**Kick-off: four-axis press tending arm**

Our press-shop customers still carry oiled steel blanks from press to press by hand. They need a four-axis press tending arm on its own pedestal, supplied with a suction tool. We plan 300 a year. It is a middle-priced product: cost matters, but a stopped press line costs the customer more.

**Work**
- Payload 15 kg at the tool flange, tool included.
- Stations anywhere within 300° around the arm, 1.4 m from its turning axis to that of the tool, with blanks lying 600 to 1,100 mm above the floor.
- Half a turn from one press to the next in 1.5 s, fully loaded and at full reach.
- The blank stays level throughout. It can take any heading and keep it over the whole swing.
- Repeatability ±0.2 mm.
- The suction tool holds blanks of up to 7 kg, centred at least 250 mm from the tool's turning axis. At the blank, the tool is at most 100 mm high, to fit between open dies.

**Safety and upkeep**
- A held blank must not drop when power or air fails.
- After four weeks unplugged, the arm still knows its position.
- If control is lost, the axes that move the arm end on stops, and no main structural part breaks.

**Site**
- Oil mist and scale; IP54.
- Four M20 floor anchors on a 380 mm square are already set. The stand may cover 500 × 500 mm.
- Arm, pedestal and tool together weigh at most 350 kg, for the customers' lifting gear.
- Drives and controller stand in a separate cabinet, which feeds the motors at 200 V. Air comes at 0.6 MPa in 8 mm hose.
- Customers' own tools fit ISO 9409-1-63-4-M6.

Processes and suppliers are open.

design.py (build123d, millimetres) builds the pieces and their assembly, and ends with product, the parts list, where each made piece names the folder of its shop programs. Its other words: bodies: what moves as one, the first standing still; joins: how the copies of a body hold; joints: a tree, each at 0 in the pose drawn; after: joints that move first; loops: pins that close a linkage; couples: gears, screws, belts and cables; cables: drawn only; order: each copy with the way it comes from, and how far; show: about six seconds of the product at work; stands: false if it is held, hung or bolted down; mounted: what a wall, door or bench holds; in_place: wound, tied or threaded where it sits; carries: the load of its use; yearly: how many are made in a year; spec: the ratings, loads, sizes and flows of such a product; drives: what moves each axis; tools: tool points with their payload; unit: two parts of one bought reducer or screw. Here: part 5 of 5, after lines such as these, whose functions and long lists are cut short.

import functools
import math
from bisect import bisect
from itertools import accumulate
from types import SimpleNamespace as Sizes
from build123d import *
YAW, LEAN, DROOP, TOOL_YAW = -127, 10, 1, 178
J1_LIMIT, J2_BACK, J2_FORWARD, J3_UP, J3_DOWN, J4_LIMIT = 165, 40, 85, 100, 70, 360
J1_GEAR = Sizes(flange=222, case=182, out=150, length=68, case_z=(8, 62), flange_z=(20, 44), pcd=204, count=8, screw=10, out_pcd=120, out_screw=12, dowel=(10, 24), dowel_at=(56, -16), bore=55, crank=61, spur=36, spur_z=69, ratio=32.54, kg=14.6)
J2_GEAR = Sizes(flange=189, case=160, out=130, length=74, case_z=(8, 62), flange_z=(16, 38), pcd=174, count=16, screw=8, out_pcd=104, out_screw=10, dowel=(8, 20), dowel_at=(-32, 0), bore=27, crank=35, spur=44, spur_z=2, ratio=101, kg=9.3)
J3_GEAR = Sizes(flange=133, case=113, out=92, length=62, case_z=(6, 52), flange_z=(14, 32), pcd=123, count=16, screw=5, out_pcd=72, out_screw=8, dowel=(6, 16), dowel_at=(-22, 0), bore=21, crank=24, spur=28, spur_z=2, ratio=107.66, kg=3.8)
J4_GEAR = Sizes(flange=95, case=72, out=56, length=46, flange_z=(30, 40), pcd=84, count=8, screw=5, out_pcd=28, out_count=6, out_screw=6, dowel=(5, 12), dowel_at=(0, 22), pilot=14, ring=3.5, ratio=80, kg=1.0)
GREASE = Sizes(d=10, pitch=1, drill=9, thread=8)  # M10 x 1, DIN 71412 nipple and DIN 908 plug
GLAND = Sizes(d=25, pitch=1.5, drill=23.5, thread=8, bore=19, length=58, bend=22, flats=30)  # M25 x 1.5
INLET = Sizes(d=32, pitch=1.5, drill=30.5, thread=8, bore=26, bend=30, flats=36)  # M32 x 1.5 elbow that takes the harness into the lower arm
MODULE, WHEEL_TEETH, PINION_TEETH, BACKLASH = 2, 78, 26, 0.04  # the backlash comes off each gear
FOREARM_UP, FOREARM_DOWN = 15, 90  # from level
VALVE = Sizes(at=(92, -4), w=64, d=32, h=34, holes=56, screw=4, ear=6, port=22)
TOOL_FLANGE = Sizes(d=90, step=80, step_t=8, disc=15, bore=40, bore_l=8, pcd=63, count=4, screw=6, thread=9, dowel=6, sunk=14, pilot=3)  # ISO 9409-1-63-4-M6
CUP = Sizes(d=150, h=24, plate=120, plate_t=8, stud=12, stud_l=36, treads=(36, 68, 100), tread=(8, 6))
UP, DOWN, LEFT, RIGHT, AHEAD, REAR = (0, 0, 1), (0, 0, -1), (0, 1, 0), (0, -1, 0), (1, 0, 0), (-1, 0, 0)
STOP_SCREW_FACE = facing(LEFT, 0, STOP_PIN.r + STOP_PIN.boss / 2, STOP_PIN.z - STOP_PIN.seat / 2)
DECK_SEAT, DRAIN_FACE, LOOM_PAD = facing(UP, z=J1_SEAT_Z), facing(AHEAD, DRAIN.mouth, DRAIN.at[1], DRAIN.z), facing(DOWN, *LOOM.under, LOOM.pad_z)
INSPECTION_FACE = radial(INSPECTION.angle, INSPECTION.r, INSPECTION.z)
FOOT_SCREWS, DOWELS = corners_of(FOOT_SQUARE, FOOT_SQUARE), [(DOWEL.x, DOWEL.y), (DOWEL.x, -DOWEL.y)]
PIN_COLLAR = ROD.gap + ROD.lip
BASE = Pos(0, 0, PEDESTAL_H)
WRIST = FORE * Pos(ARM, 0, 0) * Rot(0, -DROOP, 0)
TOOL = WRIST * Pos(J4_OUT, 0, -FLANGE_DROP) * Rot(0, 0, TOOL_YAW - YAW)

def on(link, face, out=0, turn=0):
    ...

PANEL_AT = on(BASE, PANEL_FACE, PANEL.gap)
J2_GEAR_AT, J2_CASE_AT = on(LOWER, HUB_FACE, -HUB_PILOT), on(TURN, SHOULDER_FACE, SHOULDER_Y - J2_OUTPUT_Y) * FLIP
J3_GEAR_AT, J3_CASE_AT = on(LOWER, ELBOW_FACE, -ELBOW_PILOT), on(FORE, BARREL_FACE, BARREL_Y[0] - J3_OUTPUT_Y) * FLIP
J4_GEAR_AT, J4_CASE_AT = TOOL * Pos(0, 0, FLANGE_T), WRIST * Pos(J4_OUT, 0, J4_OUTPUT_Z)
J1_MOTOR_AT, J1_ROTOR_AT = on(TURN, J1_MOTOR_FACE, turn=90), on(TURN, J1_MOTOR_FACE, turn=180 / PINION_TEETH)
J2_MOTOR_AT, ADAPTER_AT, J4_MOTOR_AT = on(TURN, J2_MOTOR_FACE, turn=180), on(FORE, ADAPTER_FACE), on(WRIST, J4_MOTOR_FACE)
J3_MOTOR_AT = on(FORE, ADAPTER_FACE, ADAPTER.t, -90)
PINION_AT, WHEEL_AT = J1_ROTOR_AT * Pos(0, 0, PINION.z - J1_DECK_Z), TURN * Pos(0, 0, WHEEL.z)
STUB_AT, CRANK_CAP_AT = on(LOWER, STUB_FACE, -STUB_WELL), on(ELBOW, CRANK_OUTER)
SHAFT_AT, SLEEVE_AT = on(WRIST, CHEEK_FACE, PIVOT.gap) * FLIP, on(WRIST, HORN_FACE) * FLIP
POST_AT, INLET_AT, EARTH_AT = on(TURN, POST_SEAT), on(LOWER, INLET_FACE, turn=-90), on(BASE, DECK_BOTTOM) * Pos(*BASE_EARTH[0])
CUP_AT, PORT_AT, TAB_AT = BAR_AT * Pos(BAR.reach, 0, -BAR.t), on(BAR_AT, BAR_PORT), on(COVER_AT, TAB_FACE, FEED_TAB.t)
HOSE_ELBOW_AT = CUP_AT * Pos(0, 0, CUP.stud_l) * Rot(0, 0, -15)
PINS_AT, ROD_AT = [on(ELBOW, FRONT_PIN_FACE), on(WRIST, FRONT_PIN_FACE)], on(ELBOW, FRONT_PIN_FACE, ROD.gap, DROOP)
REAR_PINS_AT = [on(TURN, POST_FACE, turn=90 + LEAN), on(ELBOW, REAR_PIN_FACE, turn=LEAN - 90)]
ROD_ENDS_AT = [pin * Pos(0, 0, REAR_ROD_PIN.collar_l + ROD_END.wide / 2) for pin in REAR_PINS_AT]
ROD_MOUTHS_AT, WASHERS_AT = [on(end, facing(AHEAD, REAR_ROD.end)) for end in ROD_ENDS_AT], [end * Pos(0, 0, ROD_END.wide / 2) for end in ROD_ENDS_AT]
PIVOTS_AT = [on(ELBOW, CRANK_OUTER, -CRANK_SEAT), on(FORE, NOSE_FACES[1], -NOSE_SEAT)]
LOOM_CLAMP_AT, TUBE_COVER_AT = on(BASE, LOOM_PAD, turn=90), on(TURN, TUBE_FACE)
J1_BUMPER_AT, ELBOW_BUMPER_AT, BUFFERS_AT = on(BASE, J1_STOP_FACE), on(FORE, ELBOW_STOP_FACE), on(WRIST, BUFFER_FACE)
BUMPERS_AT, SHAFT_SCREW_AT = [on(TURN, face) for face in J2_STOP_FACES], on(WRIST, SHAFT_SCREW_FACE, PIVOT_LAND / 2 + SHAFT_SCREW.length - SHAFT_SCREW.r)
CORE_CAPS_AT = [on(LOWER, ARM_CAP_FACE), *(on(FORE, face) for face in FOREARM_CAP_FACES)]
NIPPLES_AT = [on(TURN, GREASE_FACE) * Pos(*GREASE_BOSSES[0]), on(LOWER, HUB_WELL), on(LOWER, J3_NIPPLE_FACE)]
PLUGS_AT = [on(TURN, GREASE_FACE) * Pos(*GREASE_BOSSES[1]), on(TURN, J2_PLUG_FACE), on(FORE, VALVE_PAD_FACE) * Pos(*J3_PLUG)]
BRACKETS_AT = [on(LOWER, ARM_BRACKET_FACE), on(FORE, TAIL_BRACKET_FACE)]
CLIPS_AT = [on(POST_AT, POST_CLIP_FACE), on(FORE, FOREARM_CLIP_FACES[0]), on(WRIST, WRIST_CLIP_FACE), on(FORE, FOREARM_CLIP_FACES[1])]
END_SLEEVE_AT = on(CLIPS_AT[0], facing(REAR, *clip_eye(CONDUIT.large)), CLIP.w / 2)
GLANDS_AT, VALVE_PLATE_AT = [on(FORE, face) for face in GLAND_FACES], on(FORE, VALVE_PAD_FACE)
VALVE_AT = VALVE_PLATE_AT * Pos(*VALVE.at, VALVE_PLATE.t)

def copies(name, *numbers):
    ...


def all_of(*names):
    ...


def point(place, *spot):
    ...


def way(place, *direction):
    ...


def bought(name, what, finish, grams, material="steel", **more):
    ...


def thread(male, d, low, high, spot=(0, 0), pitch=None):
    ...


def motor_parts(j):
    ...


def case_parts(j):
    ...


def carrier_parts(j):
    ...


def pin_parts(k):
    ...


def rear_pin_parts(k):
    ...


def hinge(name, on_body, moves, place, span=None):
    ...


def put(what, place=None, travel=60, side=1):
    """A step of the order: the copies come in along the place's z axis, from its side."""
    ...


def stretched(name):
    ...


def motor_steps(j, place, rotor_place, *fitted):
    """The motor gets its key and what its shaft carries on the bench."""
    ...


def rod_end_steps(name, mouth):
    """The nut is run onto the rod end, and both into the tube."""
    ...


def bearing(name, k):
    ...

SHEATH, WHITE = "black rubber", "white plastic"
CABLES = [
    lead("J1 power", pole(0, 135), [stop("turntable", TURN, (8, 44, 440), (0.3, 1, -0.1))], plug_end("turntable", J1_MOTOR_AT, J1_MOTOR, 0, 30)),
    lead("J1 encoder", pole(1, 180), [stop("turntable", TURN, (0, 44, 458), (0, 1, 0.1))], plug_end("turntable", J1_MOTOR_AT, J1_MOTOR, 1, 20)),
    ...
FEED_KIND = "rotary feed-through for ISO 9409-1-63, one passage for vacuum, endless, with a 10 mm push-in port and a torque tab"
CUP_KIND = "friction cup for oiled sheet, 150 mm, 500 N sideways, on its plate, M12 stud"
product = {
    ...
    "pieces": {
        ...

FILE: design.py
        **bought("Cable gland", "split cable gland M25x1.5, long, with a slit insert for two cables", "nickel", 110, "brass", threads=[thread(True, GLAND.d, 0, -GLAND.thread, pitch=GLAND.pitch)]),
        **bought("Conduit elbow", "split swivel conduit elbow M25x1.5", "white plastic", 25, "PA6", threads=[thread(True, GLAND.d, 0, -GLAND.thread, pitch=GLAND.pitch)]),
        **bought("Harness elbow", "split swivel conduit elbow M32x1.5", "black plastic", 45, "PA6", threads=[thread(True, INLET.d, 0, -INLET.thread, pitch=INLET.pitch)]),
        **bought("Hose clip", "P-clip DIN 3016 10x12", "blackened steel", 6), **bought("Cable tie", "cable tie 4.8x200", WHITE, 1, "PA6", flexible=True),
        **bought("Harness clip", "rubber-lined P-clip DIN 3016 28x12", "blackened steel", 14), **bought("Conduit clip", "rubber-lined P-clip DIN 3016 20x12", "blackened steel", 11),
        **bought("End sleeve", "split end sleeve for 28 mm corrugated conduit", "black plastic", 7, "PA6"),
        **bought("Ejector", "vacuum ejector with non-return valve, normally open supply valve and blow-off valve (24 V 2 W each) and vacuum switch", "aluminium", 260, "aluminium",
                 threads=[{"male": False, "d": GREASE.d, "pitch": 1, "from": [0, -VALVE.w / 2, VALVE.port], "to": [0, 10 - VALVE.w / 2, VALVE.port]}]),
        **bought("Silencer", "air silencer M10x1", "black plastic", 8, "PP", threads=[thread(True, GREASE.d, 0, -7, pitch=1)]),
        **bought("Cup plate", CUP_KIND, "aluminium", 240, "aluminium", threads=[thread(True, CUP.stud, 4, CUP.stud_l)]),
        **bought("Suction cup", CUP_KIND, "#a8322a rubber", 130, "rubber NBR"),
        **bought("Hose elbow", "push-in swivel elbow 10 mm, M12 female", "nickel", 30, "brass", threads=[thread(False, CUP.stud, -6, 0)]),
        **bought("Port elbow", "push-in swivel elbow 10 mm, M10x1, with a captive sealing ring", "nickel", 24, "brass", threads=[thread(True, GREASE.d, 0, -7, pitch=GREASE.pitch)]),
        **bought("Feed-through rotor", FEED_KIND, "aluminium", 310, "aluminium"), **bought("Feed-through ring", FEED_KIND, "aluminium", 190, "aluminium"),
    },
    "bodies": {
        "base": all_of("Floor plate", "Base"),
        "turntable": [*all_of("Turntable", "Rod post", "Post dowel", "Post screw", "Tube cover", "Cover O-ring", "Tube cover screw", "Loom gland", "Gland insert", "Wave spring", "Tube seal", "J1 case screw", "J1 case O-ring", "J1 motor screw", "J1 motor O-ring", "J2 case screw", "J2 case O-ring", "J2 input seal", "J2 motor screw", "J2 motor O-ring", "Harness clip"),
                      *case_parts("J1"), *case_parts("J2"), *motor_parts("J1"), *motor_parts("J2"), *rear_pin_parts(1), *copies("Grease plug", 1, 2), *copies("Hole plug", 5, 6, 7), "Centre bearing outer-2", "Grease nipple-1", "Clip screw-1",
                      *all_of("Rod end ball", "Bumper", "Rear bumper", "End sleeve")],
        "centre gear": [*all_of("Centre gear", "Centre gear screw", "J1 reducer input"), *copies("Centre bearing inner", 1, 2)],
        "J1 rotor": [*all_of("J1 motor rotor", "J1 key", "J1 pinion"), "Retaining cap-4", "Cap screw-2"],
        "J2 rotor": all_of("J2 motor rotor", "J2 key", "J2 reducer input", "J2 input screw"),
        "lower arm": [*all_of("Lower arm", "J2 output screw", "J2 output O-ring", "J3 output screw", "J3 output O-ring", "J2 dowel", "J3 dowel", "Stub shaft"), *carrier_parts("J2"), *carrier_parts("J3"), "Pivot bearing inner-1", "Core cap-1", "Harness elbow-1",
                      *copies("Bracket screw", 1, 2), "Retaining cap-3", "Cap screw-1", *copies("Grease nipple", 2, 3), "Conduit bracket-1", "Conduit fitting-1", "Fitting nut-1"],
        "forearm": [*all_of("Forearm", "J3 case screw", "J3 case O-ring", "J3 motor adapter", "Adapter O-ring", "Adapter screw", "J3 input seal", "J3 motor screw", "Valve plate", "Valve plate screw", "Ejector", "Silencer",
                            "Ejector screw", "Cable gland", "Conduit elbow", "Elbow bumper", "Elbow bumper screw", "Pivot circlip"), *case_parts("J3"), *motor_parts("J3"), "Pivot bearing outer-2", *copies("Core cap", 2, 3), *copies("Bracket screw", 3, 4),
                    "Grease plug-3", "Conduit bracket-2", "Conduit fitting-2", "Fitting nut-2", "Conduit clip-1", "Hose clip-1", *copies("Clip screw", 2, 4)],
        "J3 rotor": all_of("J3 motor rotor", "J3 key", "J3 reducer input", "J3 input screw"),
        "bell crank": [*all_of("Bell crank", "Crank cap", "Crank cap screw", "Left-hand rod end ball"), "Pivot bearing outer-1", *rear_pin_parts(2), *pin_parts(1)],
        "rear rod": all_of("Rear rod", "Rod end", "Rod nut", "Left-hand rod end", "Left-hand rod nut"),
        "upper rod": ["Levelling rod-1", *copies("Rod bearing outer", 1, 2), *copies("Circlip", 1, 2)],
        "wrist": [*all_of("Wrist housing", "Wrist shaft", "Wrist sleeve", "Sleeve screw", "Wrist shaft screw", "Nose buffer", "J4 circular spline", "J4 cross roller bearing", "J4 case O-ring", "J4 case screw", "Wrist cover", "Flange seal", "J4 motor screw"),
                  *all_of("Cheek screw", "Feed-through ring", "Tab screw"), *motor_parts("J4"), *pin_parts(2), "Pivot bearing inner-2", "Conduit clip-2", "Clip screw-3"],
        "J4 rotor": all_of("J4 motor rotor", "J4 key", "J4 wave generator", "J4 input screw"),
        "tool": all_of("Tool flange", "J4 flexspline", "J4 output screw", "J4 dowel", "Tool bar", "Tool dowel", "Tool screw", "Cup plate", "Suction cup", "Cup nut", "Hose elbow", "Port elbow", "Feed-through rotor", "Tool O-ring", "Cable tie"),
    },
    "joins": [
        ["Pedestal column-1", "Floor plate-1", "weld"], ["Top plate-1", "Pedestal column-1", "weld"],  # MAG fillets
        *([gusset, other, "weld"] for gusset in all_of("Gusset") for other in ("Floor plate-1", "Pedestal column-1")),
        *([dowel, "Top plate-1", "press"] for dowel in all_of("Foot dowel")), *([dowel, "Turntable-1", "press"] for dowel in all_of("Post dowel")), ["Tool dowel-1", "Tool bar-1", "press"],
        ["Tool dowel-2", "Feed-through rotor-1", "press"], ["Cable tie-1", "Tool bar-1", "tie"], ["Inspection plug-1", "Base-1", "press"],
        *([stud, "Connector plate-1", "press"] for stud in all_of("Standoff", "Earth stud")),
        *([f"Centre bearing inner-{k}", "J1 reducer input-1", "press"] for k in (1, 2)),
        ["J1 dowel-1", "Base-1", "press"], ["J2 dowel-1", "Lower arm-1", "press"], ["J3 dowel-1", "Lower arm-1", "press"], ["J4 dowel-1", "Tool flange-1", "press"],
        ["Suction cup-1", "Cup plate-1", "glue"],  # bonded by the cup's maker
        *([f"Rod bearing outer-{k}", "Levelling rod-1", "press"] for k in (1, 2)),
        ["Pivot bearing outer-1", "Bell crank-1", "press"], ["Pivot bearing outer-2", "Forearm-1", "press"],
        *([f"Core cap-{k}", "Lower arm-1" if k < 2 else "Forearm-1", "press"] for k in (1, 2, 3)),
        *([f"Hole plug-{k}", "Base-1" if k < 5 else "Turntable-1", "press"] for k in range(1, 8)), ["Tube liner-1", "Cable tube-1", "rests"],
        *([spacer, "Connector gasket-1", "press"] for spacer in all_of("Gasket spacer")), ["Flange seal-1", "Wrist cover-1", "press"],
        ["Tube seal-1", "Turntable-1", "press"], ["J2 input seal-1", "Turntable-1", "press"], ["J3 input seal-1", "J3 motor adapter-1", "press"],
    ],
    "joints": [
        hinge("J1", "base", "turntable", BASE, [-J1_LIMIT - YAW, J1_LIMIT - YAW]),
        # The controller interlocks J2 and J3, so that the forearm stays between 15 degrees above level and straight down, and stops lie just beyond. Each range is the joint's whole travel,
        # of which one setting of the other joint allows only a part
        {**hinge("J2", "turntable", "lower arm", J2_GEAR_AT, [LEAN - J2_BACK, LEAN + J2_FORWARD]), "after": {"J3": J2_BACK - FOREARM_UP - LEAN - DROOP}},
        {**hinge("J3", "lower arm", "forearm", J3_GEAR_AT, [-J3_UP - LEAN - DROOP, J3_DOWN - LEAN - DROOP]), "after": {"J2": FOREARM_DOWN - J3_DOWN + LEAN}},
        hinge("J4", "wrist", "tool", J4_GEAR_AT, [-J4_LIMIT - (TOOL_YAW - YAW - 360), J4_LIMIT - (TOOL_YAW - YAW - 360)]),
        hinge("crank pivot", "lower arm", "bell crank", PIVOTS_AT[0]), hinge("wrist pivot", "forearm", "wrist", PIVOTS_AT[1]),
        hinge("rear rod foot", "turntable", "rear rod", ROD_ENDS_AT[0]), hinge("upper rod heel", "bell crank", "upper rod", PINS_AT[0] * Pos(0, 0, PIN_COLLAR)),
        hinge("centre gear", "turntable", "centre gear", WHEEL_AT), hinge("J1 rotor", "turntable", "J1 rotor", J1_MOTOR_AT), hinge("J2 rotor", "turntable", "J2 rotor", J2_MOTOR_AT),
        hinge("J3 rotor", "forearm", "J3 rotor", J3_MOTOR_AT), hinge("J4 rotor", "wrist", "J4 rotor", J4_MOTOR_AT),
    ],
    "loops": [{"between": ["rear rod", "bell crank"], "at": point(ROD_ENDS_AT[1]), "axis": way(ROD_ENDS_AT[1])},
              {"between": ["upper rod", "wrist"], "at": point(PINS_AT[1], 0, 0, PIN_COLLAR), "axis": way(PINS_AT[1])}],
    "couples": [
        {"follows": "centre gear", "drive": "J1", "ratio": -J1_GEAR.ratio, "between": ["J1 reducer input-1", "J1 crankshaft-1"], "unit": True},
        {"follows": "J1 rotor", "drive": "centre gear", "ratio": -WHEEL_TEETH / PINION_TEETH, "between": ["J1 pinion-1", "Centre gear-1"]},
        {"follows": "J2 rotor", "drive": "J2", "ratio": J2_GEAR.ratio, "between": ["J2 reducer input-1", "J2 crankshaft-1"], "unit": True},
        {"follows": "J3 rotor", "drive": "J3", "ratio": -J3_GEAR.ratio, "between": ["J3 reducer input-1", "J3 crankshaft-1"], "unit": True},
        {"follows": "J4 rotor", "drive": "J4", "ratio": -J4_GEAR.ratio, "between": ["J4 wave generator-1", "J4 flexspline-1"], "unit": True},
    ],
    "drives": [  # rated and peak are the reducers' limits; the motors give 560, 820, 290 and 71 N m at their rating
        {"joint": j, "by": [f"{j} motor stator-1", f"{j} motor rotor-1"], "rated": rated, "peak": peak, "speed": speed, "brake": True}
        for j, rated, peak, speed in (("J1", 490, 1225, 175), ("J2", 784, 1960, 165), ("J3", 245, 612, 155), ("J4", 44, 96, 330))],
    # The wrist is rated for 27.5 N m of load moment and 3.6 kg m2: 15 kg within 185 mm of the J4 axis, or a blank of 8 kg on this tool's cup
    "tools": [{"on": "Tool flange-1", "at": point(TOOL), "payload_kg": 15}],
    "carries": [{"on": ["Tool flange-1"], "newtons": 150}],
    "cables": CABLES,
    "order": [
        put("Floor plate"), put("Pedestal column", BASE), *(put(gusset, BASE, 200) for gusset in all_of("Gusset")), put("Top plate", BASE), put("Foot dowel", BASE),
        {"group": "J1 reducer", "steps": [
            put(case_parts("J1") + carrier_parts("J1")), stretched("J1 case O-ring"), stretched("J1 output O-ring"),
            {"group": "centre gear", "steps": [put("J1 reducer input"), put("Centre gear", BASE), put("Centre gear screw", BASE), put(bearing("Centre bearing", 1), BASE, 30, -1), put(bearing("Centre bearing", 2), BASE, 30)]},
            put("@centre gear", BASE), {"group": "tube", "steps": [put("Cable tube"), stretched("Tube O-ring")]}, put("@tube", BASE, 180, -1), put("Tube screw", BASE, 20, -1)]},
        {"group": "waist", "steps": [
            put("Turntable"), put("Wave spring", BASE, 110, -1), put("@J1 reducer", BASE, 160, -1), put("J1 case screw", BASE, 60, -1), put("Tube seal", BASE, 320), put(copies("Hole plug", 5, 6, 7), BASE, 20),
            {"group": "foot", "steps": [put("Base"), put(copies("Hole plug", 1, 2, 3, 4), BASE, 60), put("J1 dowel", BASE), put("Drain O-ring", BASE), put("Drain plug", on(BASE, DRAIN_FACE), 30), put("Inspection plug", on(BASE, INSPECTION_FACE), 20),
                                        put("Earth washer-2", EARTH_AT, 130), put("Earth screw", EARTH_AT, 140)]},
            put("@foot", BASE, 120, -1), put("J1 output screw", BASE, 180, -1),
            put("Tube liner", BASE, 200), {"group": "tube cover", "steps": [put("Tube cover"), stretched("Cover O-ring")]}, put("@tube cover", BASE), put("Tube cover screw", BASE, 130), put(all_of("Loom gland", "Gland insert"), BASE, 30),
            *(put(name, LOOM_CLAMP_AT, 40) for name in ("Loom clamp-1", "Loom insert-1", "Loom clamp-2")), put("Loom clamp screw", LOOM_CLAMP_AT, 70)]},
        put("@waist", BASE), *({"put": [screw], "path": [[0, 0, 66], [x, y, 0]]} for screw, (x, y) in zip(all_of("Foot screw"), FOOT_SCREWS)),
        motor_steps("J1", J1_MOTOR_AT, J1_ROTOR_AT, stretched("J1 motor O-ring"), put("J1 pinion", BASE, 70, -1), put("Retaining cap-4", BASE, 30, -1), put("Cap screw-2", BASE, 40, -1)),
        put("@J1 motor", BASE, 320), put("J1 motor screw", BASE, 160),
        {"group": "J2 reducer", "steps": [put(case_parts("J2") + carrier_parts("J2")), stretched("J2 case O-ring"), stretched("J2 output O-ring")]},
        put("@J2 reducer", J2_GEAR_AT, 120, -1), put("J2 case screw", J2_GEAR_AT, 80, -1), put("J2 input seal", J2_GEAR_AT),
        motor_steps("J2", J2_MOTOR_AT, J2_MOTOR_AT, stretched("J2 motor O-ring"), put("J2 reducer input", J2_MOTOR_AT, 80, -1), put("J2 input screw", J2_MOTOR_AT, 100, -1)),
        put("@J2 motor", J2_MOTOR_AT, 150), put("J2 motor screw", J2_MOTOR_AT, 180),
        put("Bumper", BUMPERS_AT[0], 30), put("Rear bumper", BUMPERS_AT[1], 30),
        {"group": "lower arm", "steps": [put("Lower arm"), put("J2 dowel", J2_GEAR_AT, 30), put("J3 dowel", J3_GEAR_AT, 30)]}, put("@lower arm", J2_GEAR_AT, 100, -1), put("J2 output screw", J2_GEAR_AT, 80, -1),
        {"group": "forearm", "steps": [
            put("Forearm"), put(bearing("Pivot bearing", 2), PIVOTS_AT[1], 70), stretched("Pivot circlip"), put("Elbow bumper", ELBOW_BUMPER_AT), put("Elbow bumper screw", ELBOW_BUMPER_AT, 80),
            {"group": "J3 reducer", "steps": [put(case_parts("J3") + carrier_parts("J3")), stretched("J3 case O-ring"), stretched("J3 output O-ring")]},
            put("@J3 reducer", J3_GEAR_AT, 90, -1), put("J3 case screw", J3_GEAR_AT, 70, -1)]},
        put("@forearm", J3_GEAR_AT, 80), put("Stub shaft", STUB_AT), put("J3 output screw", STUB_AT, 90),
        {"group": "adapter", "steps": [put("J3 motor adapter"), put("J3 input seal", ADAPTER_AT, 30, -1), stretched("Adapter O-ring")]},
        put("@adapter", ADAPTER_AT), put("Adapter screw", ADAPTER_AT),
        motor_steps("J3", J3_MOTOR_AT, J3_MOTOR_AT, put("J3 reducer input", J3_MOTOR_AT, 60, -1), put("J3 input screw", J3_MOTOR_AT, 130, -1)),
        put("@J3 motor", J3_MOTOR_AT, 160), put("J3 motor screw", J3_MOTOR_AT, 170),
        {"group": "crank", "steps": [put("Bell crank"), put(bearing("Pivot bearing", 1), PIVOTS_AT[0]), put("Rear rod pin-2", REAR_PINS_AT[1]), put("Rod pin-1", PINS_AT[0])]},
        put("@crank", STUB_AT, 120), put("Retaining cap-3", STUB_AT), put("Cap screw-1", STUB_AT), put("Crank cap", STUB_AT), put("Crank cap screw", STUB_AT),
        {"group": "wrist", "steps": [
            put("Wrist housing"), put("Rod pin-2", PINS_AT[1]), put("Nose buffer", BUFFERS_AT, 30),
            {"group": "J4 reducer", "steps": [put(all_of("J4 circular spline", "J4 cross roller bearing", "J4 flexspline")), stretched("J4 case O-ring")]}, put("@J4 reducer", BASE, 70, -1),
            {"group": "cover", "steps": [put("Wrist cover"), put("Flange seal", BASE, 30, -1)]}, put("@cover", BASE, 70, -1), put("J4 case screw", BASE, 80, -1),
            {"group": "flange", "steps": [put("Tool flange"), put("J4 dowel", BASE, 20)]}, put("@flange", BASE, 50, -1), put("J4 output screw", BASE, 60, -1),
            motor_steps("J4", J4_MOTOR_AT, J4_MOTOR_AT, put("J4 wave generator", BASE, 50, -1), put("J4 input screw", BASE, 40, -1))]},
        {"put": ["@wrist"], "from": way(WRIST, 1, 0, 0), "travel": 200},
        put("Wrist shaft", SHAFT_AT, 150, -1), put("Wrist sleeve", SLEEVE_AT, 100, -1), put("Sleeve screw", SLEEVE_AT, 40, -1), put("Wrist shaft screw", SLEEVE_AT, 80, -1), put("Cheek screw", SHAFT_SCREW_AT, 30),
        *(put(name, REAR_PINS_AT[0]) for name in ("Post dowel", "Rod post", "Post screw", "Rear rod pin-1")),
        {"group": "rear rod", "steps": [put("Rear rod"), *rod_end_steps("Rod", ROD_MOUTHS_AT[0]), *rod_end_steps("Left-hand rod", ROD_MOUTHS_AT[1])]}, put("@rear rod", REAR_PINS_AT[0]),
        *(put(f"{name}-{k}", REAR_PINS_AT[k - 1], 70) for k in (1, 2) for name in ("Rear pin washer", "Rear pin screw")),
        {"group": "upper rod", "steps": [put("Levelling rod"), *(put(bearing("Rod bearing", k), ROD_AT, 30) for k in (1, 2)), *({"put": [f"Circlip-{k}"], "in_place": "opened"} for k in (1, 2))]},
        {"put": ["@upper rod"], "path": [[16 * v for v in way(ROD_AT)], [0, 0, 120]]},
        *(put(f"{name}-{k}", PINS_AT[k - 1], 70) for k in (1, 2) for name in ("Retaining cap", "Pin screw")),
        put("@J4 motor", BASE, 260), put("J4 motor screw", BASE, 240),
        {"group": "connectors", "steps": [
            put("Connector plate"), put(all_of("Standoff", "Earth stud"), PANEL_AT, 30), put("Earth washer-1", PANEL_AT, 30, -1), put("Earth nut", PANEL_AT, 30, -1), put(all_of("Power socket", "Signal socket", "Arm socket", "Air union"), PANEL_AT, 40),
            put("Socket screw", PANEL_AT, 30), put("Air union nut", PANEL_AT, 30, -1), put("Battery board", PANEL_AT, 30, -1), put("Board screw", PANEL_AT, 30, -1)]},
        {"group": "gasket", "steps": [put("Connector gasket"), put("Gasket spacer", PANEL_AT, 10)]}, put("@gasket", PANEL_AT), put("@connectors", PANEL_AT), put("Connector plate screw", PANEL_AT),
        put("J1 bumper", BASE, 70), put("Stop pin", BASE, 110), put("Stop pin screw", on(BASE, STOP_SCREW_FACE), 20),
        *(put(f"Core cap-{k + 1}", place, 12) for k, place in enumerate(CORE_CAPS_AT)), *(put(f"Grease nipple-{k + 1}", place, 30) for k, place in enumerate(NIPPLES_AT)),
        *(put(f"Grease plug-{k + 1}", place, 20) for k, place in enumerate(PLUGS_AT)),
        *(step for k, place in enumerate(BRACKETS_AT, 1) for step in (
            {"group": f"bracket {k}", "steps": [put(f"Conduit bracket-{k}"), put(f"Conduit fitting-{k}", place, 30), put(f"Fitting nut-{k}", place, 30, -1)]},
            put(f"@bracket {k}", place, 30), put(copies("Bracket screw", 2 * k - 1, 2 * k), place, 100))),
        put("Cable gland", GLANDS_AT[0]), put("Conduit elbow", GLANDS_AT[1]), put("Harness elbow", INLET_AT, 30),
        *(put(name, CLIPS_AT[k], 25) for k, clip in enumerate(("Harness clip-1", "Conduit clip-1", "Conduit clip-2", "Hose clip-1")) for name in (clip, f"Clip screw-{k + 1}")), put("End sleeve", END_SLEEVE_AT, 20),
        put("Valve plate", VALVE_AT), put("Valve plate screw", VALVE_AT), put("Ejector", VALVE_AT), put("Ejector screw", VALVE_AT, 80), {"put": ["Silencer-1"], "from": way(VALVE_AT, *RIGHT), "travel": 14},
        {"group": "tool", "steps": [put("Tool bar"), put("Tool dowel-1", BASE), put(all_of("Cup plate", "Suction cup"), BASE, 60, -1), put("Cup nut", BASE), put("Hose elbow", BASE), put("Port elbow", PORT_AT, 20),
                                    {"put": all_of("Cable tie"), "in_place": "tied"}, put("Tool O-ring", BASE), put(all_of("Feed-through rotor", "Feed-through ring"), BASE), put("Tool dowel-2", BASE)]},
        put("@tool", BASE, 60, -1), put("Tool screw", BASE, 60, -1), put("Tab screw", TAB_AT, 12),
    ],
    "show": [
        {"move": {"J2": 32, "J3": -26, "J4": 25}, "seconds": 1},
        {"move": {"J2": 34, "J3": -18}, "seconds": 0.4},
        {"move": {"J2": -8, "J3": 10, "J4": 55}, "seconds": 1},
        {"move": {"J1": 200, "J4": -120}, "seconds": 1.6},
        {"move": {"J2": 55, "J3": -28, "J4": 55}, "seconds": 1},
        {"move": {"J1": 0, "J2": 0, "J3": 0, "J4": 0}, "seconds": 1.8},
    ],
    "stands": False,
    "mounted": ["Floor plate-1"],  # by four M20 anchors, which belong to the floor
    "spec": {"grams": 267000, "volts": 200, "ip": 54,
             "mates": [["Tool flange-1", f"PCD {TOOL_FLANGE.pcd}"]],
             "flows": [{"of": "air", "bar": 0.8, "in": point(CUP_AT, 0, 0, -CUP.plate_t - 3), "out": point(HOSE_ELBOW_AT, -19, 0, 11), "bore": 5}]},
}
